**Product**
A gantry-mounted laser cutting arm with six axes, and the station that holds and turns its work.

**Who needs it and why**
Our field crews cut tubes and flat bars for repair frames by saw and torch. We build our own equipment and will put one cell in each regional workshop. Our own technicians will service it.

**Volume and cost**
- 40 cells a year
- Make cost up to €120,000, without laser source, chiller and controller

**Work**
- Length up to 1,800 mm, mass up to 40 kg
- Tubes of 20 to 45 mm, flats up to 35 mm thick, clamped by hand
- Work turns at least 90° each way about its length
- Two workpieces are set up per visit, from one side of the cell; the second follows the first within 5 s

**Cutting**
- Payload 25 kg on an ISO 9409-1-50-4-M6 flange, for other tools later
- Repeats within ±0.05 mm
- Nozzle follows work that lies up to 8 mm high or low

**Room**
- Floor 7.0 × 6.0 m, including the turning work; height 4.0 m
- Total mass up to 5 t, on a plain concrete floor

**Connections**
- 4 kW laser fibre with QBH plug
- Nitrogen at 20 bar, cooling water at 4 bar, 400 V three-phase
- Cabinets stand outside the floor area

**Surroundings and safety**
- Dry workshop with spatter and metal dust
- We provide a laser-tight room with door switches; nobody is inside while the laser is on

**Service**
- Motors, belts and the cutting head's wear parts are changed with the arm in place

---

**What the work and the 25 kg ask**

The cutting head will weigh about 10 kg, so the 25 kg for later tools sizes the arm. The worst static case is the arm stretched level. The worst dynamic case is a stop at full speed in the same pose. Spatter and dust mean closed links, with the cables inside.

**A fixed arm, and work that comes to it**

The arm could travel along the beam. That needs 6 m of machined track and another drive, which the cost aim can't carry. So I check whether a fixed arm reaches.

The work lies 1,205 mm to one side of the first axis, and its far end 1,030 mm along the beam. That is √(1,205² + 1,030²) = 1,585 mm. The links are 905 and 865 mm, with offsets of 75 and 120, so the wrist reaches 1,853 mm. With the nozzle down on the work, the wrist is 835 mm below the second axis, and 1,645 mm remain. The mount is therefore fixed.

Two fixed tables, one on each side of the arm, would save an axis, but one of them would be on the wrong side for loading. Instead, an H-frame on a pedestal carries two cradles and turns by 180°. A 3 mm steel screen between them keeps stray beam and spatter off the waiting workpiece.

**The portal**

The beam is a 500 × 300 box with 10 mm walls, made of two bent channels and welded. The box alone has a second moment of 2.4 × 10⁸ mm⁴. A 12 × 260 rib on top raises this to 4.6 × 10⁸ at midspan, between its holes, for a fifth more section.

The columns are 6,000 apart over their outsides, in line with the fence. This leaves about 580 mm between the turning screen and the nearest fence post, so a person isn't trapped there. The span costs stiffness: I estimate a first mode near 15 Hz.

A pad is welded under the beam and faced afterwards. A ground mounting plate is screwed to it, and the arm is dowelled to that plate.

**Torque, axis by axis**

On J2, 25 kg at the flange gives 25 × 9.81 × 1.87 = 459 N m. The links add about 750 N m by estimated masses. That is 1,210 N m, more than the 1,176 N m of the reducer on J1. J2 takes the next size, 1,470 N m. Its 14 N m motor through 115:1 gives 1,400 N m after losses.

J1 carries no weight about its vertical axis. Some 190 kg m² at full stretch reach speed in about 0.6 s at 1,176 N m. J3 needs about 385 N m of its 490, with the load 150 mm beyond the flange.

J5 has 63 N m. With 25 kg, that allows a centre of mass 150 mm beyond the flange: 25 × 9.81 × 0.25 = 61.3 N m, and about 1.3 for the wrist itself. J4 then also sees 63 N m, of 75. J6's 35 N m allow 140 mm off its axis. J5 bears both levers, so at 140 mm off the axis the centre may lie only 100 mm beyond the flange: 25 × 9.81 × √(0.20² + 0.14²) = 60 N m. The cutting head needs at most 10 × 9.81 × 0.32 = 31 N m at J5.

J1 to J4 use hollow cycloidal reducers with their motors beside the bore, so cables pass through the middle. J5 and J6 are driven by belts from motors in the forearm, which keeps the wrist slim.

**Links, joints and stops**

The moving links from turret to forearm are sand-cast A356-T6. With the load 150 mm beyond the flange J2 has about 150 N m to spare, and only 10 kg more at the forearm's middle would take 130 of it, so iron is out there. The base stands still and is cast iron. Patterns suit 40 sets a year, where dies would not. Castings need draft, ribs and machining stock; milling then cuts the bearing and reducer seats.

The outputs of J1 to J4 centre what they carry by a pilot, and a dowel in a radial slot clocks it. Friction carries the torque: on J1, nine M12 screws at 50 kN hold 9 × 50,000 × 0.15 × 0.071 = 4,800 N m, against a peak of 2,940.

J1 to J3 have hard stops with urethane buffers on steel pins. The pins are meant to bend before the castings break: their 20 mm necks give way at about 20³ / 6 × 355 / 31 = 15 kN. Lugs and sockets must still be checked at that load.

**Turning and clamping the work**

Each cradle's beam hangs below its axis, with the work above. The beam's 116 kg at 435 mm give about 500 N m and the cheeks about 110, so an empty cradle is the worst case: 610 of 900 N m.

The screen sweeps through the arm's working space, so the arm must first swing clear. I allow it a second for that and another to return, which leaves 3 s of the 5 for the half turn. At 85°/s the index axis must then accelerate at 1.68 rad/s². Even 1.58 t placed wholly at 1.5 m radius would need 6,000 N m, of 7,000 peak.

The clamps have a 40 mm V and a lever screw with 40 mm of travel above the anvil. A tube's top stands 2.41 r − 20 above the anvil, so tubes from 17 to 49 mm fit.

The slag tray's middle stands a metre from the beam's, toward the pedestal. Right under the beam it would end about half a metre short of the cutting line. Here it lies under the cut however the work is turned, and the cradles clear its rim by 130 mm.

**The cutting head**

The fibre must enter in line with the nozzle. A head in line with the flange would have the wrist there, so the beam runs across the flange, 220 mm out. A bought slide moves the head 20 mm, and a sensor board reads the gap by capacitance.

The cover glass bears 20 bar on a 21 mm opening: about 1.19 × 2 × 10.5² / 4² = 16 MPa, a third of fused silica's 50 or so. Spatter pits weaken it, so a used glass must be pressure-tested. It sits in a drawer with two screws. The nozzle unscrews by hand.

**Making and buying**

Portal, positioner and fence are mainly laser-cut plate and sawn tube, welded, with seats machined after welding where a gear unit or joint needs them. This avoids tooling and serves the cost aim. Motors, reducers, belts, slide, lenses and connectors are bought.

**Cables and hoses**

The arm's cables run through the hollow joints. On J1 they twist 170° over 400 mm, or 425° a metre; the screened pairs bear 570°. Fibre, gas, water and head cables hang outside in a slit conduit, so the fibre can be laid in with its plug on.

**Assembly and service**

Columns, pedestal and beam go up first. The arm is built upright on its base, turned over by brackets, and bolted under the beam. Head, conduit, the positioner's turning frame, screen, tray and fence follow. Motors J2 to J6, the belts and the boards come out under covers.

**Check against the brief**

- Cost: not costed; quotes must be set against the €120,000 before release. The fixed mount, sand castings, plate work and bought drives serve it.
- Volume of 40: met by processes without dies.
- Work length: met, 1,585 mm needed and 1,645 available.
- Work mass: met; 40 kg above the axis relieves the cradle drive.
- Clamping: met, tubes of 17 to 49 mm and flats up to 40.
- Turning: met, 360° each way. With the work turned 90° away from the arm, its far end is about 1,850 mm out and a plumb nozzle reaches about 1,800, so the last 100 mm there can't be cut from straight above. A full-length piece must lie 130 mm nearer the portal's middle: its ends are then √(1,537² + 900²) = 1,781 mm out, just within reach. The arm is almost straight there, so such a cut is still to be tried.
- Two workpieces, loaded from one side, changed in 5 s: the loading is met, the 5 s aren't shown. The index drive's peak torque allows the 3 s turn, but the model's arm takes 1.1 s to swing clear; with as long a return that makes 5.2 s. Its path must be shortened, or overlap the turn, and be timed.
- Payload: met with its centre on the flange's axis up to 150 mm out, or 140 mm off the axis up to 100 mm out.
- Flange: met.
- Repeatability: to be tested.
- Following the work: met, ±10 mm.
- Floor: met, 6.32 × 4.90 m over the portal's feet and the turning screen. On the portal's open side 1,515 mm remain from the beam's middle and the arm reaches further, so the controller must bar it there. Height: met, 3.56 m.
- Mass: met, about 4.7 t: portal 2.33, positioner 1.84, tray and fence 0.28, arm and head an estimated 0.22. Plain floor: open. Bonded anchors 185 mm deep need a slab of about 230; the buyer must be asked for its thickness, and the anchors' pull worked out.
- Fibre, nitrogen, water and supply: met. The QBH socket bears 4 kW and the gas fitting 25 bar, the hoses lose 0.7 of the water's 4 bar, and the motors take 400 V.
- Dust and spatter: gasketed covers; to be tested.
- Room and doors: the door switches join the stop chain. The fence only marks the cell and stops no beam.
- Service in place: missed for J1's motor, which needs the arm taken down; met for the rest. The index motor is 150 mm square and 295 long, so the pedestal's door opening is 154 wide and 360 high, which leaves 65 for the shaft end; with one 126 wide, the H-frame would have to be lifted off for it. Before release the base must get a side opening for J1's motor and at least 25 mm more height, as the shaft end must come 52 mm out of the casting and only 30 are free behind the motor. Its stiffness must then be worked out again.

Weak spots that stay open:
- The 15 Hz portal limits how hard the arm may accelerate while cutting. Mode and limit must be calculated before release, and beam and columns stiffened if cuts get too slow.
- A J1 runaway carries ½ × 190 × 3.58² = 1,220 J, and a stop pin takes about 600. Monitored limits therefore cut the drive and drop its brake well before the stop. If the brake holds the motor's 14 N m, through 126:1 it needs 1,220 / (14 × 126) = 0.69 rad, or 40°, from full speed; this and the brake's delay have to be measured before the limits are set. If the arm can't stop in time, the pin must be enlarged to take it all, and its socket and lug strengthened to match.
- J1's peak torque puts an estimated 130 MPa on a rib of the upper arm, above its fatigue limit of about 60. At full stretch it is for emergency stops only. The controller caps J1 at 1,176 N m in all other moves: 130 × 1,176 / 2,940 = 52 MPa. As both this and the limit are estimates, the strain in that rib must be measured on the first arm, and the rib thickened if it is too high.
- At the far ends of J2, J3, J5 and J6 the conduit bends too tightly for the fibre, so the controller bars them whenever the fibre is on the arm, with or without the head. No cell leaves before these limits are set, as a broken 4 kW fibre can start a fire.

The model's base doesn't have the side opening and the added height yet.

design.py (build123d, millimetres) builds the pieces and their assembly, and ends with product, the parts list, where each made piece names the folder of its shop programs. Its other words: bodies: what moves as one, the first standing still; joins: how the copies of a body hold; joints: a tree, each at 0 in the pose drawn; stops: copies that meet at the end of a range; couples: gears, screws, belts and cables; order: each copy with the way it comes from, and how far; show: about six seconds of the product at work; stands: false if it is held, hung or bolted down; mounted: what a wall, door or bench holds; yearly: how many are made in a year; spec: the ratings, loads, sizes and flows of such a product; drives: what moves each axis; tools: tool points with their payload; harnesses: wires and cables with their ends, holds and runs, cut to length. Part 1 of 7:

FILE: design.py
"""Six-axis laser cutting arm, hung from a fixed portal, with its positioner, slag tray and fence."""

import math
from bisect import bisect
from functools import cache
from itertools import accumulate, compress
from types import SimpleNamespace as Sizes

from build123d import *


# ---------------------------------------------------------------- standard sizes
PITCH = {3: 0.5, 4: 0.7, 5: 0.8, 6: 1, 8: 1.25, 10: 1.5, 12: 1.75, 16: 2, 20: 2.5}
CLEAR = {3: 3.4, 4: 4.5, 5: 5.5, 6: 6.6, 8: 9, 10: 11, 12: 13.5, 16: 17.5, 20: 22}
SINK = {3: 6.5, 4: 8, 5: 10, 6: 11, 8: 15, 10: 18, 12: 20}  # counterbores
CAP_HEAD = {3: (5.5, 2.5), 4: (7, 3), 5: (8.5, 4), 6: (10, 5), 8: (13, 6), 10: (16, 8), 12: (18, 10), 16: (24, 14), 20: (30, 17)}  # ISO 4762: head, key
BUTTON_HEAD = {3: (5.7, 1.65, 2), 4: (7.6, 2.2, 2.5), 5: (9.5, 2.75, 3), 6: (10.5, 3.3, 4), 8: (14, 4.4, 5)}  # ISO 7380: head, height, key
NUT, WASHER = {5: (8, 4.7), 10: (16, 8.4), 20: (30, 18)}, {6: (12, 1.6), 20: (37, 3)}  # ISO 4032 and 7089: across, height
WIDE_WASHER, LOCK_WASHER = {6: (18, 1.6), 8: (24, 2)}, {5: (10, 0.6), 8: (15, 0.8)}  # ISO 7093 and DIN 6798 A
RIVET_NUT = 9, 14  # M6 with a flush head: hole and length
WASHER_T = WASHER[20][1]
LEAD = 0.5  # lead-in of seats and spigots
DOWEL_SLIDE, DOWEL_PLAY = 1, 0.02  # a dowel that only clocks a piece stands in a slot: its room each way along it, and across it
DOWEL_GRIP = 0.02  # forearm, hub plate and cheeks are reamed so much under their dowels, which the screws then draw into the mating piece
DRAFT = 1.5
STOCK, FACED = 2.5, 2  # machining stock on castings, and on the seats of weldments
TOOLING_D = 9  # holes beside such a seat, by which it is clamped for milling
GASKET_T, GASKET_SHEET = 1, 1.2  # fitted and free


def ring(pcd, count, first=0.0):
    """Places round a bolt circle."""
    return polar(pcd, [first + k * 360 / count for k in range(count)])


def polar(pcd, angles):
    return [(pcd / 2 * math.cos(math.radians(a)), pcd / 2 * math.sin(math.radians(a))) for a in angles]


def grid(xs, ys):
    return [(x, y) for x in xs for y in ys]


def both(v):
    return (-v, v)


def frame(origin, z, x):
    return Plane(origin, x_dir=x, z_dir=z).location


# ---------------------------------------------------------------- portal
PORTAL_L, PORTAL_H = 6000, 3000  # over the columns; floor to the beam's underside
BOX_W, BOX_D, BOX_WALL, BOX_R = 500, 300, 10, 20  # column tube and beam section
BEAM_BEND_R = 15
COLUMN_Y = (PORTAL_L - BOX_D) / 2
FOOT_L, FOOT_W, FOOT_T = 820, 620, 25
ANCHORS = grid((-370, -125, 125, 370), both(270)) + grid(both(370), (0,))
JACKS = grid(both(310), both(215))  # set screws that plumb a column before its foot is grouted
GUSSET_L, GUSSET_H, GUSSET_T = 125, 170, 10
GUSSETS_LONG, GUSSETS_SHORT = (-220, 0, 220), both(120)
CAP_L, CAP_W, CAP_T, CAP_SHIFT = 680, 550, 20, 65  # the cap reaches further toward midspan
CAP_BOLTS = grid(both(295), (-150, 70, 290)) + grid(both(140), (-180,))
CAP_NOTCH, CAP_NOTCH_Y = 110, -BOX_D / 2 - 12  # lets the supply lines down the column
COLUMN_H = PORTAL_H - 2 * CAP_T - FOOT_T
LINE_X, COLUMN_CLIPS = 60, (2720, 1330, 420)  # conduit and cables run along the beam's top and down the far column; both columns are tapped for their clips
TOP_CLIPS, CABLE_TIE = (500, 1200, 1900, 2600), (60, -60)  # places along the beam, and of a post on its side, under its top
LINE_CLAMPS = {"Big": (16, 1), "Thin": (29, -1)}  # height and side of the controller cables' clamps on those clips' stems
END_VENT, VENT_D = (-LINE_X, -120), 8
SEAM_L, SEAM_W, SEAM_T = 5920, 30, 4  # straps over the seams of the beam's halves
DIAPHRAGMS, DIAPHRAGM_HOLE = (-2650, -1500, -250, 250, 1500, 2650), 120
RIB_L, RIB_H, RIB_END, RIB_FLAT, RIB_T = 5990, 260, 35, 800, 12
RIB_HOLES, RIB_HOLE_Z = {185: 100, 555: 100, 925: 50, 1295: 40}, 145
PAD_L, PAD_T, MOUNT_L, MOUNT_T = 1110, 35 - FACED, 1050, 24.7  # the pad is faced after welding, and the mount plate ground from 25
PAD_W, PAD_SEAT, PAD_TOOLING = BOX_W - 20, MOUNT_L + 4, grid(both(180), both(541))
MOUNT_SCREWS, PAD_THREAD = grid((-200, 0, 200), both(340)), 21
MOUNT_Z = PORTAL_H - PAD_T - MOUNT_T

# ---------------------------------------------------------------- axes of the arm, and its pose
J2_OUT, J2_UP, UPPER_L, J4_OFFSET, FORE_L, FLANGE_X = 75, 650, 905, 120, 865, 100
POSE = {"J1": 55, "J2": 100, "J3": -190, "J4": 0, "J5": 90, "J6": 0}
RANGES = {"J1": (-170, 170), "J2": (-100, 140), "J3": (-223, 80), "J4": (-200, 200), "J5": (-145, 145), "J6": (-270, 270)}

BASE = Pos(0, 0, MOUNT_Z) * Rot(0, 180, 0)  # the arm's pieces are drawn upright, and hung here
TURRET = BASE * Rot(0, 0, POSE["J1"])
UPPER = TURRET * Pos(J2_OUT, 0, J2_UP) * Rot(0, POSE["J2"], 0)
ELBOW = UPPER * Pos(0, 0, UPPER_L) * Rot(0, POSE["J3"], 0)
FORE = ELBOW * Pos(0, 0, J4_OFFSET) * Rot(POSE["J4"], 0, 0)
WRIST = FORE * Pos(FORE_L, 0, 0) * Rot(0, POSE["J5"], 0)
TOOL = WRIST * Rot(POSE["J6"], 0, 0) * frame((FLANGE_X, 0, 0), (1, 0, 0), (0, 0, -1))  # z out of the flange, x up the head

# ---------------------------------------------------------------- motors
# z = 0 is the flange's face and the shaft points up; the sockets sit on the +y side and open along x
BIG_MOTOR = Sizes(side=130, flange=12, pilot=110, pcd=145, m=8, stator=112, brake=44, encoder=34, cap=86, rotor=70, shaft=22, collar=28, shoulder=25, hub=22, key=6, end=6, socket=26)
MID_MOTOR = Sizes(side=100, flange=10, pilot=95, pcd=115, m=6, stator=86, brake=36, encoder=28, cap=68, rotor=52, shaft=19, collar=24, shoulder=19, hub=18, key=6, end=6, socket=18)
SMALL_MOTOR = Sizes(side=60, flange=7, pilot=50, pcd=70, m=5, stator=56, brake=24, encoder=18, cap=52, rotor=30, shaft=12, collar=15, shoulder=16, hub=14, key=4, end=4, socket=12)
PILOT_H = 3
END_WASHER_T = 1.5

# ---------------------------------------------------------------- reducers and their spur stages
# z = 0 is the case flange's seat, the output looks up, and the motor stands toward +x
TRIPLES = [a + b for a in (90, 210, 330) for b in (-18, 0, 18)]  # output screws lie between the three cranks
BIG = Sizes(flange=250, rim=25, case=ring(230, 12, 15), m=10, body=199, depth=26, top=42, out=176, face=50, outs=polar(142, TRIPLES), out_m=12, out_screw=45, web=20, plate=5,
            dowel=(10, 30), dowel_at=polar(142, [123]), tube=55, bore=60, hub=96, end=36, ins=ring(78, 6), in_m=6, seal=(72, 8), cone=1.85, ratio=36.75,
            module=2, pinion=23, wheel=79, width=20, nest=3, floor=58, back=80, motor=BIG_MOTOR, twist=0)
# J2 bears 1210 N m with the arm level and 25 kg at the flange, and takes the next frame; its spur stage and motor are J1's
HEAVY = Sizes(**vars(BIG) | dict(flange=293, rim=28, case=ring(268, 12, 15), m=12, body=234, top=50, out=206, face=58, outs=polar(170, TRIPLES), dowel_at=polar(170, [123]), ratio=33.62))
MID = Sizes(flange=222, rim=20, case=ring(202, 8, 22.5), m=10, body=176, depth=24, top=35, out=150, face=42, outs=polar(118, TRIPLES), out_m=10, out_screw=40, web=18, plate=5,
            dowel=(8, 30), dowel_at=polar(118, [123]), tube=45, bore=50, hub=80, end=34, ins=ring(65, 6), in_m=5, seal=(62, 8), cone=1.7, ratio=32.54,
            module=1.5, pinion=27, wheel=81, width=16, nest=3, floor=52, back=68, motor=MID_MOTOR, twist=15)
ROLL = Sizes(flange=147, rim=14, case=ring(134, 8, 22.5), m=6, body=110, depth=24.5, top=20, out=97, face=25, outs=ring(76, 6), out_m=8, out_screw=25, web=14, plate=0,
             dowel=(6, 16), dowel_at=polar(76, [90]), tube=30, bore=31, hub=54, end=31.5, ins=ring(44, 6), in_m=4, seal=(42, 7), cone=1.35, ratio=27,
             module=1.5, pinion=21, wheel=61, width=12, nest=2, floor=47, back=60, motor=SMALL_MOTOR, twist=0)
BEND = Sizes(flange=104, rim=8, case=ring(94, 8, 22.5), m=4, body=84, depth=7, top=19, out=60, face=24, outs=polar(46, (70, 114, 158, 202, 246, 290)), out_m=5, ratio=80)
TWIST = Sizes(flange=82, rim=8, case=ring(73, 8, 22.5), m=4, body=62, depth=26, top=14, out=54, face=18, outs=ring(44, 4, 22.5), out_m=5, ratio=41)
for stage in (BIG, HEAVY, MID, ROLL):
    stage.centres = stage.module * (stage.pinion + stage.wheel) / 2
    stage.chamber = stage.module * (stage.wheel + 2) + 6
    stage.pocket = stage.module * (stage.pinion + 2) + 3
    stage.motor_screws = [(stage.centres + x, y) for x, y in ring(stage.motor.pcd, 4, 45 + stage.twist)]
# on a stage's back: threads for the posts of the harness and for the base's earth, and for grease plugs
POST_HOLES = {"J1": polar(160, (75, 180)), "J2": polar(160, [210]), "J3": polar(120, [65])}
GREASE_HOLES = {"J2": polar(128, (130, 230)), "J3": polar(96, (130, 230))}
ROLL_PAD = 79  # the J4 motor stands on a round pad
OUT_NEST = 4  # a link's pilot recess over a reducer's output
TUBE_WALL, TUBE_LIP, TUBE_FLANGE, TUBE_PLAY = 3.5, 4, 18, 0.04  # the play takes the compound that holds and seals a cable tube
TUBE_CONE = 20  # DIN 3760: a stage's cone is the rise of the lead-in that opens the seal's lip
TWIST_COLLAR = 22, 6  # holds the J6 input along its axis
BACKLASH = 0.1
PLUG_M, PLUG_PITCH = 10, 1
POST_AF, POST_M, POST_STUD, POST_END = 13, 8, 10, 6
CLAMP_BORES, CLAMP_HUB, CLAMP_W = {"Big": 24, "Small": 19, "Spine": 16, "Thin": 12}, 19, 12  # harness clamps on the posts

J1_SEAT = Pos(0, 0, 300)
J2_Y, J3_Y, J4_X = -160, -100, 165
J2_AXIS = frame((J2_OUT, J2_Y, J2_UP), (0, -1, 0), (-1, 0, 0))
J3_AXIS = frame((0, J3_Y, 0), (0, -1, 0), (-1, 0, 0))
J4_AXIS = frame((J4_X, 0, J4_OFFSET), (1, 0, 0), (0, 1, 0))
J2_SEAT, J3_SEAT, J4_SEAT = J2_AXIS * Rot(0, 0, 15), J3_AXIS * Rot(0, 0, -MID.twist), J4_AXIS * Rot(0, 0, -40)
J1_FACE = J1_SEAT * Pos(0, 0, BIG.face)  # the outputs, in the links that they carry
J2_FACE = frame((0, J2_Y - HEAVY.face, 0), (0, -1, 0), (-1, 0, 0))
J3_FACE = frame((0, J3_Y - MID.face, UPPER_L), (0, -1, 0), (1, 0, 0))
J4_FACE = frame((J4_X + ROLL.face, 0, 0), (1, 0, 0), (0, 1, 0))

# ---------------------------------------------------------------- hard stops of J1 to J3, and zero marks
# A pin stands in a deep socket, and a flank of the next link meets the urethane buffer on its end just past the range; no flank can reach bare steel.
# The buffer gives 5 under a drive's peak torque (17 kN at most). The pin's neck gives way before the castings do: it bends from 15 kN on, which takes
# 600 J by 60 degrees and puts 170 MPa on the socket; the pin is then renewed. The controller's monitored limits brake an axis before its stop.
STOP_AT = {"J1": (178, 180), "J2": (230, 246), "J3": (150, 50)}  # radius and angle, in base, turret and elbow housing
STOP_PIN, STOP_SOCKET, STOP_NECK, STOP_BARE, STOP_CORE, STOP_SLOT = 28, 50, 20, 18, 18, (3, 3)  # the flanks stand STOP_BARE off the socket's face
STOP_D, STOP_H, STOP_BOSS, STOP_OVER, STOP_BOND = 36, 26, 46, 0.5, 0.06
STOP_TOP = STOP_BARE + STOP_H
EAR_R, CHANNEL_PLAY, CHANNEL_RELIEF = 14, 3, 14  # the relief, in degrees, lets the upper arm pass over the root of a pin that bends
MARK_D = 4  # at an axis's zero the notches on its two sides are in line

# ---------------------------------------------------------------- base
BASE_L, BASE_W, BASE_R, BASE_H, BASE_WALL, BASE_DECK = 400, 360, 100, 335, 7, 11
SOLE_L, SOLE_W, SOLE_R, SOLE_T = 410, 370, 20, 22
BASE_SCREWS = grid(both(183), both(163))
BASE_DOWELS, DOWEL_D, DOWEL_DEPTH = grid(both(158), both(174)), 8, 14
BASE_PIVOT, BASE_SLOT = BASE_DOWELS[1:3]  # the mount plate's two dowels: one in a round hole, one in a slot
BASE_WELL = 258  # round the J1 reducer's flange
BASE_GREASE, GREASE_WAY = {-1: 268, 1: 250}, (9, 100)  # side and height of J1's inlet and outlet; their drilling
BASE_LIFTS, BASE_LIFT_Z, BASE_LIFT_M = both(60), 290, 12  # on both sides, for the brackets by which the hung arm is lifted and turned
PANEL_X, PANEL_W, PANEL_H, PANEL_T, PANEL_Z = -222, 196, 176, 4, 108  # connector panel
PANEL = frame((PANEL_X, 0, PANEL_Z), (-1, 0, 0), (0, -1, 0))
WINDOW_W, WINDOW_H = 160, 140
PANEL_SCREWS = grid(both(89), (-78, 0, 78))
POWER_AT, POWER_CUT, POWER_SCREWS = (46, -14), (35, 86), grid(both(16), both(51.5))  # housing size 16B
SIGNAL_AT, SIGNAL_CUT, SIGNAL_SCREWS = (46, 57), 20, grid(both(10), both(10))
BATTERY_AT, BATTERY_SIZE, BATTERY_SCREWS, BATTERY_WAY = (-36, 0), (58, 112, 30), grid((0,), both(62)), (-36, -48)
BOARD_AT, BOARD_SIZE, BOARD_T, BOARD_LIFT = (-36, 10), (78, 96), 1.6, 10
BOARD_SCREWS = grid(both(34), both(43))
POWER_BACK, SIGNAL_BACK = 18, 14
BASE_PARTING = SOLE_T - 3

# ---------------------------------------------------------------- turret; outlines are bands round circles (x, z, radius)
TURRET_SIDE = [(J2_OUT, J2_UP, 190), (-48, 642, 106), (-70, 530, 112), (60, 520, 124)]
TURRET_Y, TURRET_EDGES = (J2_Y, 185), (18, 62)
TURRET_WALL, COVER_WALL = 8, 5
TURRET_JOINT, TURRET_RIM = 160, 20  # the motor's side is shut by a cover on a milled flange
TURRET_RIDGE, RIDGE_H = [(50, 540, 22), (-95, 540, 22)], 6  # across that cover
HATCH_FLANGE, HATCH_M, HATCH_SEAT, HATCH_THREAD = 12, 5, 5, 8
TOP_TILT, TOP_AT, TOP_RIM, TOP_GAP = -26, 146, 15, 1.5  # a flush cover over the J1 screws
TOP_OPENING = [(12, 62, 31), (-38, 62, 31), (-68, -26, 50), (42, -26, 50)]
NECK_R, NECK_Z, NECK_TOP, NECK_FLOOR = 157, BASE_H + 3, 500, 354
NECK_PAD, NECK_CONE = 108, 138  # radii between which the floor thickens toward the J1 screws
LUG_R, LUG_W, LUG_H, LUG_BACKING = 190, 22, 70, (20, 80)  # meets the J1 buffer; the wall is so thick and wide behind it
TURRET_STOP_BOSS = 76  # its inner end carries a post of the harness
TURRET_RIBS, TURRET_RIB = range(0, 360, 45), (10, 56)  # from the J2 boss to the walls: angles; width at the root, and height
TURRET_TOOLING = [(-100, 560), (120, 495)]  # plugged holes by which the casting is screwed down for milling
EYE_M, EYE_Z, EYE_BOSS, EYE_SEAT = 12, J2_UP + 183, 34, 32
EYES = [(J2_OUT, -122), (J2_OUT - 15, 100)]

# ---------------------------------------------------------------- upper arm
ARM_PARTING, ARM_WALL = -185, 7
SHOULDER_SIDE = [(88, 36, 112), (-48, 92, 98), (-90, 22, 110), (0, -2, 160)]
SHOULDER_FACE = [(38, 22, 60), (-36, 58, 58), (-72, 2, 58), (0, -36, 64)]
SHOULDER_Y, SHOULDER_LEAN, SHOULDER_TOP = (J2_Y - 4, -258), 8, -312
ELBOW_SIDE = [(0, UPPER_L, 128), (-34, 735, 80)]
ELBOW_FACE = [(4, UPPER_L - 6, 108), (-42, 730, 50)]
ELBOW_Y, ELBOW_LEAN, ELBOW_TOP = (J3_Y - 4, -206), 2, -246
POD_RIM, POD_SEAT, POD_M = 17, 8, 5
# rows along the arm: z, x from and to, y from and to, fullness
ARM_ROWS = [(90, -168, 30, -250, -169, 3), (220, -164, 30, -250, -168, 3), (330, -146, 42, -243, -164, 3), (450, -128, 60, -230, -138, 3),
            (570, -120, 86, -213, -114, 3), (680, -113, 108, -202, -107, 3), (820, -104, 108, -200, -108, 3)]
# Ribs carry the arm's walls on to the shoulder's hub, and the harness passes between the first two: their ends (x, z), thickness, and distance from the cover's joint
ARM_RIBS, ARM_RIB_T, ARM_RIB_BELOW = [((12, 116), (30, 240)), ((-75, 90), (-75, 210)), ((-110, 38), (-162, 130))], 16, 4
SHOULDER_TIE, ELBOW_TIE, SHORT_TIE_L = (-20, 113), (-8, 805), 35
SPOT_DEPTH = 2  # spot face under the screws of an output
POD_FLOORS = {"Shoulder": 123, "Elbow": 109}  # radius of the flat round that spot face
LINK_EARTH = J2_FACE * Pos(-20, -62, HEAVY.web)  # the upper arm's earth stud, on the bare spot face

# ---------------------------------------------------------------- elbow housing
HOUSING_SIDE = [(0, 0, 122), (62, 128, 88), (-68, 122, 90), (-78, -8, 80)]
HOUSING_Y, HOUSING_EDGES, HOUSING_WALL = (J3_Y, 130), (12, 44), 7
HOUSING_JOINT, HOUSING_RIM = 106, 16  # the motors' side is shut by a cover on a milled flange
REAR_X, REAR_CAP, REAR_SPOT, REAR_BORE = -154, (100, 12), 108, 24  # the J4 motor's pad is milled and reached through a capped bore
HOUSING_TIE_AT, TIE_L = (-10, 132), 140
HOUSING_TOOLING = (-110, 110)  # a plugged hole by which, with that of the tie post, the casting is screwed down for milling
NOSE_R, NOSE_ROOT = 80, 90
CLIP_BOSS = 24
ELBOW_CLIP = (126, 0, 216)  # x, y and top of the boss for a conduit clip

# ---------------------------------------------------------------- forearm and wrist
# rows along the forearm: x, z from and to, y from and to, fullness
FORE_ROOT = J4_X + ROLL.face + ROLL.web
FORE_ROWS = [(FORE_ROOT, -72, 72, -72, 72, 2), (234, -73, 73, -73, 73, 2.2), (300, -75, 75, -73, 73, 2.8), (400, -74, 74, -69, 69, 3.3), (520, -72, 72, -63, 63, 3.6), (640, -62, 62, -56, 56, 3.6)]
FORE_ROOM = [(FORE_ROOT, -60, 60, -60, 60, 2), (234, -61, 61, -61, 61, 2.1), (300, -69, 69, -67, 67, 2.8), (400, -68, 68, -62, 62, 3.3), (520, -63, 63, -49, 49, 3.6), (600, -54, 54, -44, 44, 3.6)]
FORK_R, FORK_Y, FORK_GAP, FORK_X, FORK_FLOOR = 66, 66, 46, 750, 12
BAY_Y, BAY_RIM, BAY_CORNER = 56, 13.5, 30  # belt bays in both cheeks
BAYS = {"J5": 610, "J6": 520}  # where they begin
BELT_CENTRES = {"J5": 180, "J6": 270}
BELT_COVER_Y, BELT_COVER_LEAN, BELT_COVER_SEAT = 97, 17, 4
MOTOR_WINDOW, WINDOW_SHIFT = (72, 82), 7
PLATE_SIZE, PLATE_T, PLATE_SCREWS, PLATE_SLIDE = (110, 70), 5, grid(both(46), both(20)), 5
FORK_CAP, FORK_FACE = (85, 10), frame((FORK_X, 0, 0), (1, 0, 0), (0, 1, 0))
FORE_SEAT = (715, 0, FORK_R + 6)  # a boss for the user's equipment
ROOT_D, ROOT_COLLAR, ROOT_T, ROOT_CONE = 184, 110, 12, 19  # the forearm's flange, and the hub between it and the J4 output
ROOT_M, ROOT_SCREWS, ROOT_DOWELS, ROOT_DOWEL = 6, ring(170, 8, 22.5), ring(168, 2), (6, 16)
ROOT_PIVOT, ROOT_SLOT = ROOT_DOWELS  # the forearm's two dowels: the hub takes one in a round hole, one in a slot
ROOT_NOTCH = 20, 34, 5  # length, width and corner of the notch for a screw
FORE_TIE, FORE_TIE_L = (480, 44, -12), 55  # foot and length of a post to which the harness is tied
FORE_PADS, FORE_PAD_Y, FORE_PAD_T = [(300, 18), (370, -6)], -69, 10  # tapped for the user's equipment, and shut by screws
PULLEY_TEETH, BELT_PITCH, BELT_W, PULLEY_FLANGE = 24, 5, 9, 44
PULLEY_Y = BAY_Y + SMALL_MOTOR.shoulder
WRIST_R, J6_X, WRIST_NOSE, WRIST_BORE, WRIST_NEST = 42, 70, 42, 35, 2
J5_SEAT = frame((FORE_L, -BAY_Y - BEND.rim, 0), (0, 1, 0), (1, 0, 0))
J5_FACE = frame((0, WRIST_NEST - WRIST_R, 0), (0, 1, 0), (1, 0, 0))
J6_SEAT = frame((J6_X, 0, 0), (1, 0, 0), (0, 0, -1))
BEVEL_MODULE, BEVEL_TEETH, BEVEL_BORE, BEVEL_BACK, BEVEL_SCREW = 1.5, 20, 10, 26, 21
BEVEL_TOE = 12
BEVEL_END = Sizes(shaft=BEVEL_BORE, key=3, hub=BEVEL_BACK - BEVEL_TOE)  # each mitre gear is keyed, and a set screw bears on its key
BIG_BEARING, SMALL_BEARING = (60, 78, 10), (12, 24, 6)  # 6812 and 6901
BEARING_GRIP, BEARING_BOND = 0.01, 0.03  # interference of the pressed rings (k5 and M6), and play for retaining compound round the 6812
WRIST_SEAT = BIG_BEARING[1] + BEARING_BOND
WAVE_WASHER, BEARING_FLOAT = (23.6, 19.5, 0.3, 1.2), 0.02  # across, bore, sheet and fitted height; the outer 6901 slides in its seat, and the washer preloads the pair
TRUNNION_Y, TRUNNION_BOSS, TRUNNION_SEAT = (28, PULLEY_Y - 2), 32, 52
# spacers carry the end screw's clamp from the pulley through both inner rings to the shaft's collar
SPACERS = {"Bearing": (TRUNNION_Y[0] + SMALL_BEARING[2], TRUNNION_Y[1] - SMALL_BEARING[2]), "Pulley": (TRUNNION_Y[1], PULLEY_Y)}
FLANGE_D, FLANGE_PILOT, FLANGE_NEST = 63, 31.5, 2  # ISO 9409-1-50-4-M6
FLANGE_SCREWS, FLANGE_DOWEL, FLANGE_DOWEL_DEPTH, FLANGE_SINK = ring(50, 4, 45), (25, 0), 7, (9.5, 5.5)
FLANGE_T = FLANGE_X - J6_X - TWIST.face

# ---------------------------------------------------------------- cutting head
ADAPTER_D, ADAPTER_T, ADAPTER_SINK = 90, 12, 6.5
GUARD_H, GUARD_SCREWS, GUARD_TOP = 56, ring(76, 4), ring(56, 4, 45)
GUARD_SOCKET = Rot(0, 0, 45) * frame((ADAPTER_D / 2 + 8, 0, 15), (1, 0, 0), (0, 0, 1))  # M8, of the guard's switch
BRACKET_SIZE, BRACKET_FLOOR, BRACKET_WELL = (104, 96, 42), 10, 70
SLIDE_Z = ADAPTER_T + GUARD_H + BRACKET_SIZE[2]
SLIDE_SIZE, SLIDE_SCREWS, SLIDE_STROKE, CARRIAGE_T = (150, 66, 62), grid(both(40), both(40)), 20, 18
HEAD_R, HEAD_SIDE, HEAD_TOP, HEAD_FOOT = 30, 52, 10, -100
HEAD = TOOL * frame((0, 0, SLIDE_Z + SLIDE_SIZE[2] + CARRIAGE_T + HEAD_R), (1, 0, 0), (0, 0, 1))  # z up the laser beam, x away from the flange
HEAD_SCREWS, TUBE_SCREWS = grid(both(23), (-18, -46)), ring(48, 4, 45)
LENS_D, LENS_T, LENS_THREAD, LENS_PITCH, BEAM_WAY, RING_T = 30, 6, 32, 1, 27, 5
RING_SLOT = 2, 1.2  # width and depth of the slots for a ring's key
SPIGOT_D, SPIGOT_H, TUBE_D, TUBE_RIM, TUBE_RIM_T, TUBE_TOP = 40, 2, 38, 58, 7, 100
SOCKET_THREAD, SOCKET_H, PLUG_H = 24, 28, 60  # QBH fibre socket
# With the socket at FIBRE_Z the fibre ends 103 above the f 100 lens, and the f 200 lens focuses 1 under the nozzle.
# A turn of the focus ring moves the socket by 1 and the focus by 3.4: 0.2 a tick, and 10 each way in all
FIBRE_Z, FOCUS_TRAVEL, FOCUS_THREAD, FOCUS_PITCH = 120, 3, 30, 1
GUIDE_D, GUIDE_END, CARRIER_BORE = 28, 74, 22
FOCUS_RING_D, FOCUS_RING_Z, FOCUS_TICKS, TICK = 46, (-12, 14), 17, (1, 0.5)
RING_GROOVE_Z, RING_GROOVE = TUBE_TOP - 6, (35, 3.1)  # three set screws keep the ring on the tube
LOCK_Z, LOCK_WAY = 78 + FOCUS_TRAVEL, (4.2, 1.5)  # the thumb screw stands in a keyway of the carrier, and locks it
COOLING_X, COOLING_Y, COOLING_Z, COOLING_M = both(23), 24, -7, 6  # a U of drilled water ways round the lenses' seat
WATER_Z, NIPPLE_R = (SOCKET_H + 10, SOCKET_H + 28), 24  # cooling water of the fibre plug
# The focus lens lies in a cell that two fine screws push against a spring plunger: the beam is centred in the nozzle, 1 each way, 0.05 a tenth of a turn
CELL_D, CELL_FLOAT, CELL_FLOOR, CELL_PLAY = 35, 1, 1.5, 0.05
CENTRING_Z, CENTRING_M, CENTRING_PITCH, CENTRING_L = 2, 4, 0.5, 16
PLUNGER_ANGLE, PLUNGER_M, PLUNGER_L, PLUNGER_PIN = 155, 5, 12, (2.4, 1.2)
DRAWER_Z, DRAWER_T, DRAWER_W, DRAWER_HEAD, DRAWER_SCREWS, GLASS = -69, 14, 32, 6, both(26), (25, 4)
# the drawer slides in with its seal free; in the last 3 mm two ramps press it down by DRAWER_RISE
DRAWER_PLAY, DRAWER_RISE, DRAWER_NOSE, DRAWER_CATCH, DRAWER_RAMP, SLOT_R = 0.05, 0.6, -19, 4, 30, 5.5
GLASS_TOP, GLASS_THREAD, GLASS_PITCH, GLASS_RING, GLASS_WELL = DRAWER_T / 2 - 4.4, 27, 1, (21, 4), 7.4
GAS_Z, GAS_WAY, GLAND_Y = -87, 18, 42
O_RING, O_GROOVE, O_CHANNEL = (20, 1.5), (23, 1.15), (20.4, 24.6)  # seals of the cutting gas: in a recess of the body, in channels of the drawer
CERAMIC_SEAL, CERAMIC_GROOVE = (14, 1.5), (17, 1.15)
SENSOR_POCKET, SENSOR_Z, SENSOR_BOARD, SENSOR_LIFT = (44, 84, 19), -48, (36, 52), 4
SENSOR_SCREWS, LID_SCREWS, LID_T = [(-13.5, -21.5), (13.5, 21.5)], grid(both(26), both(36)), 2
CONE_END, CONE_THREAD, CERAMIC_H, NOZZLE_THREAD, NOZZLE_H, ORIFICE = -165, 28, 12, 11, 15, 1.5
CONE_PILOTS, CONE_BORES, CONE_STEP, CONE_BAND = ((GAS_WAY, 4), (13, 3)), (15, 10), -30, (33, 26)  # its pilots centre the cone in the body, and the ceramic on the cone
# The ceramic has no lead: a spring probe in the cone bears on its contact ring, and ends at an SMA socket above the ring nut
PROBE_R, PROBE_D, PROBE_L, SENSE_Z, SENSE_THREAD, SENSE_L = 10.5, 2.5, 22, 19, (6, 0.75, 4.5), 10
PROBE_SLEEVE = PROBE_D + 0.08  # soft, and tight in its hole
RING_RELIEF = (3, 1)  # a groove in the earthed cone's end keeps it off the contact ring: width and depth
CONDUIT_D, HANGER_DROP = 34, 128
HOOK_R, HOOK_WIRE, HOOK_ENDS, HOOK_GATE = 15, 6, (27, 63), (29, 47)  # the hanger's snap hook: the middles of its two bows, and the ends of its gate
HANGER_RING = Pos(0, 0, HANGER_DROP) * Rot(0, 0, 30) * Rot(0, -14, 0)
BEAM_CLIP = frame((BOX_W / 2, -300, MOUNT_T / 2), (1, 0, 0), (0, 0, -1))
CLIPS = {"beam": (60, 0, 0), "elbow": (110, 115, 27), "head": (135, 30, 35)}  # stem, arm, and turn of the ring on the arm

# ---------------------------------------------------------------- positioner
STAND = Pos(-2285, -130, 0)
DISC_D, DISC_T, DISC_ANCHORS = 970, 25, ring(880, 8)
DRUM_D, DRUM_T, DRUM_H, DRUM_GAP = 560, 10, 630, 38
STAY_FOOT, STAY_TOP, STAY_T, STAY_ANGLES = 195, 35, 15, [22.5 + 45 * k for k in range(8)]
SOCKET_PLATE_W, SOCKET_LOW, PEDESTAL_TIE = 188, 100, (-130, 16)  # a plate shuts the drum's gap, and carries the sockets and a door
DOOR_AT, DOOR_OPENING, DOOR_SIZE, DOOR_T = (POWER_AT[0], 285), (154, 360), (184, 404), 2  # the index motor, 150 square, comes out here
DOOR_SCREWS = grid(both(84.5), (-191, -64, 64, 191))
PEDESTAL_EARTH, HOOD_EARTH = (-80, -90), (870, -80)  # earth studs
GROMMETS = {"Spine": 40, "Beam": 11}  # their bores: the cables turn freely in the first, and the second is split and grips them
DECK_D, DECK_T, DECK_SEAT, DECK_TOOLING = 660, 25, 526, ring(610, 4, 45)  # every gear unit's seat and pilot is machined after welding
DECK_Z, PILOT_PLAY = DISC_T + DRUM_H + DECK_T - FACED, 0.06  # the mean play of H7 on h7
INDEX = Sizes(flange=520, rim=35, case=ring(485, 12, 15), m=16, body=450, depth=70, top=85, out=430, face=115, outs=polar(390, (-20, 0, 20, 160, 180, 200)), out_m=16, bore=90,
              dowel=(16, 30), dowel_at=polar(390, [90]))
HUB_D, HUB_T, HUB_NEST, HUB_TOOLING, WAY_D = 490, 25, 3, polar(458, (35, 145, 215, 325)), 50
HUB_Z = DECK_Z + INDEX.face - HUB_NEST
FRAME_H, FRAME_WALL, SPINE_W, END_W = 300, 10, 300, 200
FRAME_Z = HUB_Z + HUB_T + FRAME_H / 2
FRAME_Y, END_L = 1300, 2480  # inner faces of the end beams
JOINT_SIZE, JOINT_T, JOINT_M, JOINT_SCREWS = (420, 324), 20 - FACED, 10, grid(both(182), (-96, -32, 32, 96))
JOINT_DOWELS, JOINT_DOWEL, JOINT_TOOLING = grid(both(182), (0,)), (10, 24), grid(both(182), both(140))
SEAT_H, SEAT_T, JOINT_PAD_L, JOINT_PAD_TOOLING = 236, 15 - FACED, 490, grid(both(228), both(80))  # the pads on the end beams
JOINT_Y = FRAME_Y - SEAT_T
SPINE_L = 2 * (JOINT_Y - JOINT_T)
RISER_SIZE, RISER_WALL, ROOF_TOP, ROOF_ANGLE = (130, 240, 230), 4, 120, 60
ROOF_H = (RISER_SIZE[1] - ROOF_TOP) / 2 * math.tan(math.radians(ROOF_ANGLE))
RISER_X, RISER_Z = -RISER_SIZE[0] / 2, FRAME_Z + FRAME_H / 2
CRADLE_X, CRADLE_W, CRADLE_H, CRADLE_WALL, CRADLE_DROP, CHEEK_T = 1060, 250, 150, 8, 510, 20
TILT = Sizes(flange=226, rim=20, case=ring(204, 6, 30), m=10, body=180, out=150, outs=ring(118, 6), out_m=12, proud=30, dowel=(12, 30), dowel_at=ring(118, 2, 90))
GEAR_SEAT, GEAR_TOOLING, GEAR_WAY, TAIL_RIM = TILT.flange + 4, grid(both(98), both(98)), 218, 12
HOOD_SIZE, HOOD_X, HOOD_T = (450, 250, 155), 1000, 2
HOOD_POSTS = [(810, 70), (1200, -70)]
HOOD_WAY = (820, 0)
# covered hand holes in an end beam's outer face: in line with the spine, under the screen's mast, and behind the tailstock
HAND_HOLES = {"Middle": Sizes(x=0, cover=(270, 240), t=10, hole=(190, 180), screws=grid(both(115), both(100)), m=8),
              "Tail": Sizes(x=-1010, cover=(330, 240), t=3, hole=(270, 180), screws=grid(both(150), both(105)), m=6)}
SPINE_HOLE, SPINE_COVER, SPINE_COVER_T, SPINE_COVER_SCREWS = 119, 170, 3, ring(146, 4, 45)  # and one in the spine's side, at the cables' clamp
SPINE_CLAMP_Z = 35  # over the spine's middle
CHEEK_VENTS = grid(both(80), (CRADLE_H / 2 - CRADLE_DROP,))  # into the cradle's beam
CRADLE_Y = JOINT_Y - TILT.proud + HUB_NEST - CHEEK_T
# a fixture's web stands at y = 0; the two of a cradle hold a tube of 20 to 48 in their Vs, or a flat up to 40 thick across them
FIXTURE_W, FIXTURE_H, FIXTURE_LEG, FIXTURE_T, FIXTURE_Y = 250, 620, 110, 6, (-380, 720)
FIXTURE_WINDOW, FIXTURE_PLATE_W, FIXTURE_PLATE_T, FIXTURE_FOOT, FIXTURE_TOP = (160, 215), 270, 12, (-130, 60), (-120, 10)
FIXTURE_SCREWS, FIXTURE_M, FIXTURE_DOWELS, FIXTURE_DOWEL = grid(both(80), (30, -75)), 10, grid(both(80), (-35,)), (8, 20)
REST_SIZE, REST_AT, REST_SCREWS = (70, 50, 90), (-85, -FIXTURE_LEG / 2), grid(both(18), (0,))
STRAP_W, STRAP_T, CLAMP_REACH, CLAMP_M = 50, 20, 105, 12
ANVIL_SIZE, ANVIL_V = (80, 40, 20), 20
LEVER_STUD, LEVER_HUB, LEVER_L, LEVER_H = 80, 28, 108, 62
THRUST_D, THRUST_H, THRUST_SOCKET, THRUST_GAP = 60, 10, 7, 10  # the pad spans the V; it stands THRUST_GAP over the anvil, and the lever's hub is still 13 off the strap when it is down
SCREEN_L, SCREEN_Z, SCREEN_T, SCREEN_R = 4400, (760, 1730), 3, 130  # painted steel: it must stop a stray beam, and not burn
MAST_W, MAST_Z, MAST_SCREWS, MAST_THREAD = 40, (900, 1725), (1200, 1440, 1680), 13
RISER_SCREWS, SCREEN_HOLES = grid(both(80), (1170, 1310)), (7, 10)  # coarse clearance holes at the riser and at the masts, under wide washers
SHOE_SIZE, SHOE_T, SHOE_SCREWS = (150, 170), 8, grid(both(58), both(55))
BRACE_W, BRACE_T, BRACE_CORNER, BRACE_TAB, BRACE_SCREW, BRACE_Y = 60, 5, 75, 45, 103, (-1200, -300, 300, 1200)  # across the corner between spine and screen

# ---------------------------------------------------------------- slag tray and fence
TRAY_AT, TRAY_SIZE, TRAY_T = Pos(-1000, 100, 0), (1320, 2240, 300), 3  # under the cut, however the work is turned
FENCE_Y, FENCE_X = 2950, (-590, -1300, -2440, -3580)  # it marks the cell's ends, and stops no beam: the room round it must be laser-tight
FENCE_POST, FENCE_POST_H, FENCE_WALL = 70, 1280, 3
FENCE_FOOT, FENCE_FOOT_T, FENCE_ANCHORS = 170, 8, [(-60, -60), (60, 60)]
RAIL, RAIL_WALL, RAIL_VENT, PANEL_LOW, PANEL_TOP = 20, 2, 4, 70, 1145
CLIP_T, CLIP_H, CLIP_Z = 6, 36, (PANEL_LOW + 40, PANEL_TOP - 36)
MESH_PITCH, MESH_WIRE = (28, 105), 3
FENCE_BAYS = {"Short": FENCE_X[0] - FENCE_X[1] - FENCE_POST - 2 * CLIP_T, "Long": FENCE_X[1] - FENCE_X[2] - FENCE_POST - 2 * CLIP_T}

UP = (Align.CENTER, Align.CENTER, Align.MIN)
DOWN = (Align.CENTER, Align.CENTER, Align.MAX)
FLIP = Rot(180, 0, 0)
HERE = Location()
CUT = Mode.SUBTRACT


# ================================================================ features
def lift(z):
    return Pos(0, 0, z)


def under(z):
    """The face at z, looked at from below: y of its spots is mirrored."""
    return lift(z) * FLIP


def side(y, way=-1):
    """The plane at y, its normal along way; spots on it are (x, z) for way = -1."""
    return frame((0, y, 0), (0, way, 0), (1, 0, 0))


def mirrored(spots):
    return [(x, -y) for x, y in spots]


def flipped(circles):
    return [(x, -y, r) for x, y, r in circles[::-1]]


def moved(spots, to):
    return [(x + to[0], y + to[1]) for x, y in spots]


def holes(face, spots, d, depth):
    with Locations(face), Locations(*spots):
        Cylinder(d / 2, depth, align=DOWN, mode=CUT)


def tapped(face, spots, m, engaged):
    """Blind threads for screws that go in by engaged."""
    holes(face, spots, m, engaged + 3 * PITCH[m])


def seat(face, d, depth, at=(0, 0)):
    """A round seat with a lead-in."""
    add(face * Pos(*at) * revolved([(0, 0), (d / 2 + LEAD, 0), (d / 2, -LEAD), (d / 2, -depth), (0, -depth)]), mode=CUT)


def revolved(profile, angle=360):
    """A solid of revolution about z, from (radius, z) corners; a third number rounds its corner."""
    outline = Face(Wire.make_polygon([(r, 0, z) for r, z, *_ in profile]))
    for r, z, *radius in profile:
        if radius:
            outline = outline.fillet_2d(*radius, [outline.vertices().sort_by_distance((r, 0, z))[0]])
    return Solid.revolve(outline, angle, Axis.Z)


def turned(profile):
    with BuildSketch(Plane.XZ) as outline:
        Polygon(*profile, align=None)
    revolve(outline.sketch, Axis.Z)


def slab(face, sketch, depth, mode=Mode.ADD):
    """A sketch on a face, extruded along its normal (against it if depth is negative)."""
    add(face * Solid.extrude(sketch, (0, 0, depth)), mode=mode)


def oblong(w, h, r, at=(0, 0)):
    return band([(at[0] + sx * (w / 2 - r), at[1] + sy * (h / 2 - r), r) for sx, sy in ((1, 1), (-1, 1), (-1, -1), (1, -1))])


def block(x, y, z):
    return Solid.make_box(x[1] - x[0], y[1] - y[0], z[1] - z[0], Plane((x[0], y[0], z[0])))


def dowel_slot(spot, d, pivot=(0, 0)):
    """The outline of a dowel's slot; it points at the pilot or the other dowel, which locates the piece."""
    along = (Vector(spot) - Vector(pivot)).normalized()
    return band([(spot[0] + s * along.X, spot[1] + s * along.Y, (d + DOWEL_PLAY) / 2) for s in both(DOWEL_SLIDE)])


def rim_angles(circles):
    """The direction in which each straight of a band faces."""
    pairs = zip(circles, circles[1:] + circles[:1])
    return [math.atan2(b[1] - a[1], b[0] - a[0]) - math.acos((a[2] - b[2]) / math.dist(a[:2], b[:2])) for a, b in pairs]


def band(circles, inset=0.0):
    """The face inside a band stretched round circles (x, y, r), listed anticlockwise."""
    angles, edges = rim_angles(circles), []
    on = lambda c, a: (c[0] + (c[2] - inset) * math.cos(a), c[1] + (c[2] - inset) * math.sin(a))
    for k, c in enumerate(circles):
        start, end = angles[k - 1], angles[k]
        edges.append(Edge.make_three_point_arc(on(c, start), on(c, start + (end - start) % math.tau / 2), on(c, end)))
        edges.append(Edge.make_line(on(c, end), on(circles[(k + 1) % len(circles)], end)))
    return Face(Wire(edges))


def along_rim(circles, inset, count):
    rim = band(circles, inset).outer_wire()
    return [(round(p.X), round(p.Y)) for p in rim.positions([(k + 0.5) / count for k in range(count)])]


def lean(height, angle=DRAFT):
    return abs(height) * math.tan(math.radians(angle))


def pod(levels, edges=(0, 0)):
    """A ruled loft through (face, circles, inset) levels, its first and last rim rounded by edges."""
    solid = Solid.make_loft([at * band(circles, inset).outer_wire() for at, circles, inset in levels], ruled=True)
    for (at, _, _), r in zip((levels[0], levels[-1]), edges):
        if r:
            solid = solid.fillet(r, [e for e in solid.edges() if abs(Plane(at).to_local_coords(e @ 0.5).Z) < 1e-4])
    return solid


def prism(face, circles, inset, low, high, slope=DRAFT):
    """A band from one height over a face to another, narrowing upward."""
    return pod([(face * lift(z), circles, inset + z * math.tan(math.radians(slope))) for z in (low, high)])


def barrel(circles, ends, edges, wall=0.0, parting=0.0, leans=(DRAFT, DRAFT)):
    """A casting's body along y, drafted both ways from its parting; with wall, the room in it."""
    y0, y1 = ends[0] + wall, ends[1] - wall
    levels = [(side(y0), circles, wall + lean(y0 - parting, leans[0])), (side(parting), circles, wall), (side(y1), circles, wall + lean(y1 - parting, leans[1]))]
    return pod(levels, [max(r - wall, 4) if r else 0 for r in edges])

def section(x, y0, y1, z0, z1, n, mid):
    """The outline across x: a superellipse of fullness n, widest at height mid, with draft."""
    y, half, edges = (y0 + y1) / 2, (y1 - y0) / 2, []
    for high in (z1 - mid, z0 - mid):
        slope = lean(high, 2)
        turns = [k * math.pi / 400 for k in range(401)]
        rise = [abs(math.sin(t)) ** (2 / n) if 0 < k < 400 else 0 for k, t in enumerate(turns)]
        fine = [Vector(x, y + (half - slope * r) * math.copysign(abs(math.cos(t)) ** (2 / n), math.cos(t)), mid + high * r) for t, r in zip(turns, rise)]
        run = [0, *accumulate((b - a).length for a, b in zip(fine, fine[1:]))]
        spots = [(bisect(run, s := run[-1] * k / 12) - 1, s) for k in range(1, 12)]
        points = [fine[0], *(fine[i] + (fine[i + 1] - fine[i]) * ((s - run[i]) / (run[i + 1] - run[i])) for i, s in spots), fine[-1]]
        ways = [Vector(0, -slope, way * high).normalized() * (run[-1] / 12) for way in (1, -1)]
        edges.append(Edge.make_spline(points, ways, parameters=list(range(13)), scale=False))
    return Wire(edges)


def sculpted(rows, at, mid=None, wall=0.0, count=14):
    """A smooth loft along x through rows (x, y0, y1, z0, z1, n), taken at even steps on curves that never overshoot them."""
    rates = [[(v - u) / (b[0] - a[0]) for u, v in zip(a, b)] for a, b in zip(rows, rows[1:])]
    slopes = [rates[0], *([2 * p * q / (p + q) if p * q > 0 else 0 for p, q in zip(a, b)] for a, b in zip(rates, rates[1:])), rates[-1]]
    wires = []
    for i in range(count):
        x = rows[0][0] + i * (rows[-1][0] - rows[0][0]) / (count - 1)
        k = min(bisect([r[0] for r in rows], x), len(rows) - 1) - 1
        h = rows[k + 1][0] - rows[k][0]
        t = (x - rows[k][0]) / h
        _, y0, y1, z0, z1, n = [(1 + 2 * t) * (1 - t) ** 2 * a + t * (1 - t) ** 2 * h * p + t * t * (3 - 2 * t) * b + t * t * (t - 1) * h * q
                                for a, b, p, q in zip(rows[k], rows[k + 1], slopes[k], slopes[k + 1])]
        wires.append(at * section(x, y0 + wall, y1 - wall, z0 + wall, z1 - wall, n, (z0 + z1) / 2 if mid is None else mid))
    return Solid.make_loft(wires)


def boss(face, d, depth):
    """A drafted round boss whose face lies on face."""
    return face * revolved([(0, 0), (d / 2, 0), (d / 2 + lean(depth, 3), -depth), (0, -depth)])


def box_tube(w, h, wall, r, length):
    with BuildSketch() as outline:
        RectangleRounded(w, h, r)
        RectangleRounded(w - 2 * wall, h - 2 * wall, r - wall, mode=CUT)
    extrude(outline.sketch, length)


def channel(w, legs, t, r, length):
    """A bent channel along x, its back on z = 0 and its legs up."""
    with BuildSketch(Plane.YZ) as outline:
        with Locations((0, legs)):
            RectangleRounded(w, 2 * legs, r + t)
            RectangleRounded(w - 2 * t, 2 * (legs - t), r, mode=CUT)
            Rectangle(2 * w, 2 * legs, align=(Align.CENTER, Align.MIN), mode=CUT)
    extrude(outline.sketch, length / 2, both=True)


def trough_sizes(width, slope, angle, t):
    """The straight lengths of a trough's middle and legs; width and slope reach to the sharp outside corners."""
    back = 2 * t * math.tan(math.radians(angle) / 2)
    return width - 2 * back, slope - back


def trough_leg(width, angle, t):
    """The outside of a trough's leg, from its sharp corner along y."""
    return Pos(0, width / 2) * Rot(angle, 0, 0)


def trough(width, slope, angle, t, length):
    """A strip along x, its middle on z = 0, whose two legs are bent up by angle at a radius of t."""
    flat, leg = trough_sizes(width, slope, angle, t)
    with BuildPart() as strip:
        add(block(both(length / 2), (0, flat / 2), (0, t)))
        revolve(strip.faces().sort_by(Axis.Y)[-1], Axis((0, flat / 2, 2 * t), (1, 0, 0)), angle)
        add(trough_leg(width, angle, t) * block(both(length / 2), (slope - leg, slope), (0, t)))
        mirror(about=Plane.XZ)
    add(strip.part)


def pan(size, t):
    """A sheet with four sides bent up at a radius of t, and relieved corners."""
    w, l, h = size
    channel(l, h, t, t, w - 5 * t)
    with BuildPart() as across:
        channel(w, h, t, t, l - 5 * t)
    add(Rot(0, 0, 90) * across.part)


# ================================================================ portal
COLUMN_FACE = lift(-FOOT_T) * side(-BOX_D / 2)
TIE_FACE = side(BOX_W / 2, 1) * Pos(*CABLE_TIE)


@cache
def make_column():
    with BuildPart() as column:
        box_tube(BOX_W, BOX_D, BOX_WALL, BOX_R, COLUMN_H)
        holes(COLUMN_FACE, grid((-LINE_X,), COLUMN_CLIPS), 8, BOX_WALL)
    return column.part


@cache
def make_foot_plate():
    with BuildPart() as plate:
        slab(HERE, oblong(FOOT_L, FOOT_W, 10), FOOT_T)
        holes(lift(FOOT_T), ANCHORS, 26, FOOT_T)
        holes(lift(FOOT_T), JACKS, 20, FOOT_T)
    return plate.part


def stay(foot, top, height, t):
    """A plate that stands against a wall at x = 0, its corners snipped to clear the welds."""
    with BuildSketch() as outline:
        Polygon((15, 0), (foot, 0), (foot, 12), (top, height), (0, height), (0, 15), align=None)
    extrude(outline.sketch, t / 2, both=True)


@cache
def make_gusset():
    with BuildPart() as gusset:
        stay(GUSSET_L, 12, GUSSET_H, GUSSET_T)
    return gusset.part


@cache
def make_cap_plate():
    """The column's cap and the beam's flange alike."""
    with BuildPart() as plate:
        slab(HERE, oblong(CAP_L, CAP_W, 10, (0, CAP_SHIFT)), CAP_T)
        holes(lift(CAP_T), CAP_BOLTS, CLEAR[20], CAP_T)
        slab(HERE, oblong(CAP_NOTCH, CAP_W, 6, (0, CAP_NOTCH_Y - CAP_W / 2)), CAP_T, CUT)
    return plate.part


def make_beam_bottom():
    with BuildPart() as half:
        channel(BOX_W, BOX_D / 2, BOX_WALL, BEAM_BEND_R, PORTAL_L)
    return half.part


def make_beam_top():
    with BuildPart() as half:
        channel(BOX_W, BOX_D / 2, BOX_WALL, BEAM_BEND_R, PORTAL_L)
        holes(lift(BOX_WALL), grid(TOP_CLIPS, (LINE_X,)), 8, BOX_WALL)
        holes(TIE_FACE, [(0, 0)], 6, BOX_WALL)
    return half.part


@cache
def make_seam_strap():
    with BuildPart() as strap:
        Box(SEAM_W, SEAM_T, SEAM_L, align=UP)
    return strap.part


@cache
def make_beam_end():
    with BuildPart() as plate:
        slab(HERE, oblong(BOX_W - 2 * BOX_WALL, BOX_D - 2 * BOX_WALL, BEAM_BEND_R + 1), BOX_WALL)
        holes(lift(BOX_WALL), [END_VENT], VENT_D, BOX_WALL)
    return plate.part


@cache
def make_diaphragm():
    with BuildPart() as plate:
        slab(HERE, oblong(BOX_W - 2 * BOX_WALL, BOX_D - 2 * BOX_WALL, 30), BOX_WALL)
        holes(lift(BOX_WALL), [(0, 0)], DIAPHRAGM_HOLE, BOX_WALL)
    return plate.part


def make_top_rib():
    with BuildPart() as rib:
        with BuildSketch():
            Polygon((-RIB_L / 2, 0), (RIB_L / 2, 0), (RIB_L / 2, RIB_END), (RIB_FLAT / 2, RIB_H), (-RIB_FLAT / 2, RIB_H), (-RIB_L / 2, RIB_END), align=None)
            for x, d in RIB_HOLES.items():
                with Locations(*grid(both(x), (RIB_HOLE_Z,))):
                    Circle(d / 2, mode=CUT)
        extrude(amount=RIB_T / 2, both=True)
    return rib.part


def make_robot_pad():
    with BuildPart() as pad:
        slab(lift(-FACED), oblong(PAD_W, PAD_L, 10), PAD_T + FACED)
        add(block(both(PAD_W), both(PAD_SEAT / 2), (-FACED, 0)), mode=CUT)
        holes(lift(PAD_T), PAD_TOOLING, TOOLING_D, PAD_T + FACED)
        tapped(under(0), MOUNT_SCREWS, 16, PAD_THREAD)
    return pad.part


def make_mount_plate():
    with BuildPart() as plate:
        slab(HERE, oblong(BOX_W, MOUNT_L, 10), MOUNT_T)
        holes(lift(MOUNT_T), MOUNT_SCREWS, CLEAR[16], MOUNT_T)
        holes(lift(MOUNT_T), BASE_SCREWS, 16, MOUNT_T)
        holes(under(0), BASE_DOWELS[1:3], DOWEL_D, DOWEL_DEPTH)
        tapped(BEAM_CLIP, [(0, 0)], 8, 12)
    return plate.part


# ================================================================ positioner
def make_pedestal_disc():
    with BuildPart() as disc:
        Cylinder(DISC_D / 2, DISC_T, align=UP)
        holes(lift(DISC_T), DISC_ANCHORS, 26, DISC_T)
        tapped(lift(DISC_T), [PEDESTAL_TIE], 6, 8)
        tapped(lift(DISC_T), [PEDESTAL_EARTH], 8, 10)
    return disc.part


def socket_holes():
    top = lift(PANEL_T)
    slab(HERE, oblong(*POWER_CUT, 3, POWER_AT), PANEL_T, CUT)
    holes(top, moved(POWER_SCREWS, POWER_AT), 4, PANEL_T)
    holes(top, [SIGNAL_AT], SIGNAL_CUT, PANEL_T)
    holes(top, moved(SIGNAL_SCREWS, SIGNAL_AT), 3, PANEL_T)


def make_socket_plate():
    with BuildPart() as plate:
        add(block([DOOR_AT[0] + x for x in both(SOCKET_PLATE_W / 2)], (-SOCKET_LOW, DRUM_H - SOCKET_LOW), (0, PANEL_T)))
        socket_holes()
        slab(HERE, oblong(*DOOR_OPENING, 10, DOOR_AT), PANEL_T, CUT)
        holes(lift(PANEL_T), moved(DOOR_SCREWS, DOOR_AT), 5, PANEL_T)
    return plate.part


def door_sheet(t):
    slab(HERE, oblong(*DOOR_SIZE, 10), t)
    holes(lift(t), DOOR_SCREWS, CLEAR[5], t)


def make_pedestal_door():
    with BuildPart() as door:
        door_sheet(DOOR_T)
    return door.part


def make_door_gasket():
    with BuildPart() as sheet:
        door_sheet(GASKET_SHEET)
        slab(HERE, oblong(*DOOR_OPENING, 10), GASKET_SHEET, CUT)
    return sheet.part


def grommet(name):
    """A rubber bush for cables in a hole; z = 0 is under its lip."""
    r, bore = WAY_D / 2, GROMMETS[name] / 2
    with BuildPart() as bush:
        turned([(bore, -FRAME_WALL), (r - 1, -FRAME_WALL), (r + 0.5, 2 - FRAME_WALL), (r + 0.5, 0), (r + 3, 0), (r + 3, 3), (bore, 3)])
    return bush.part
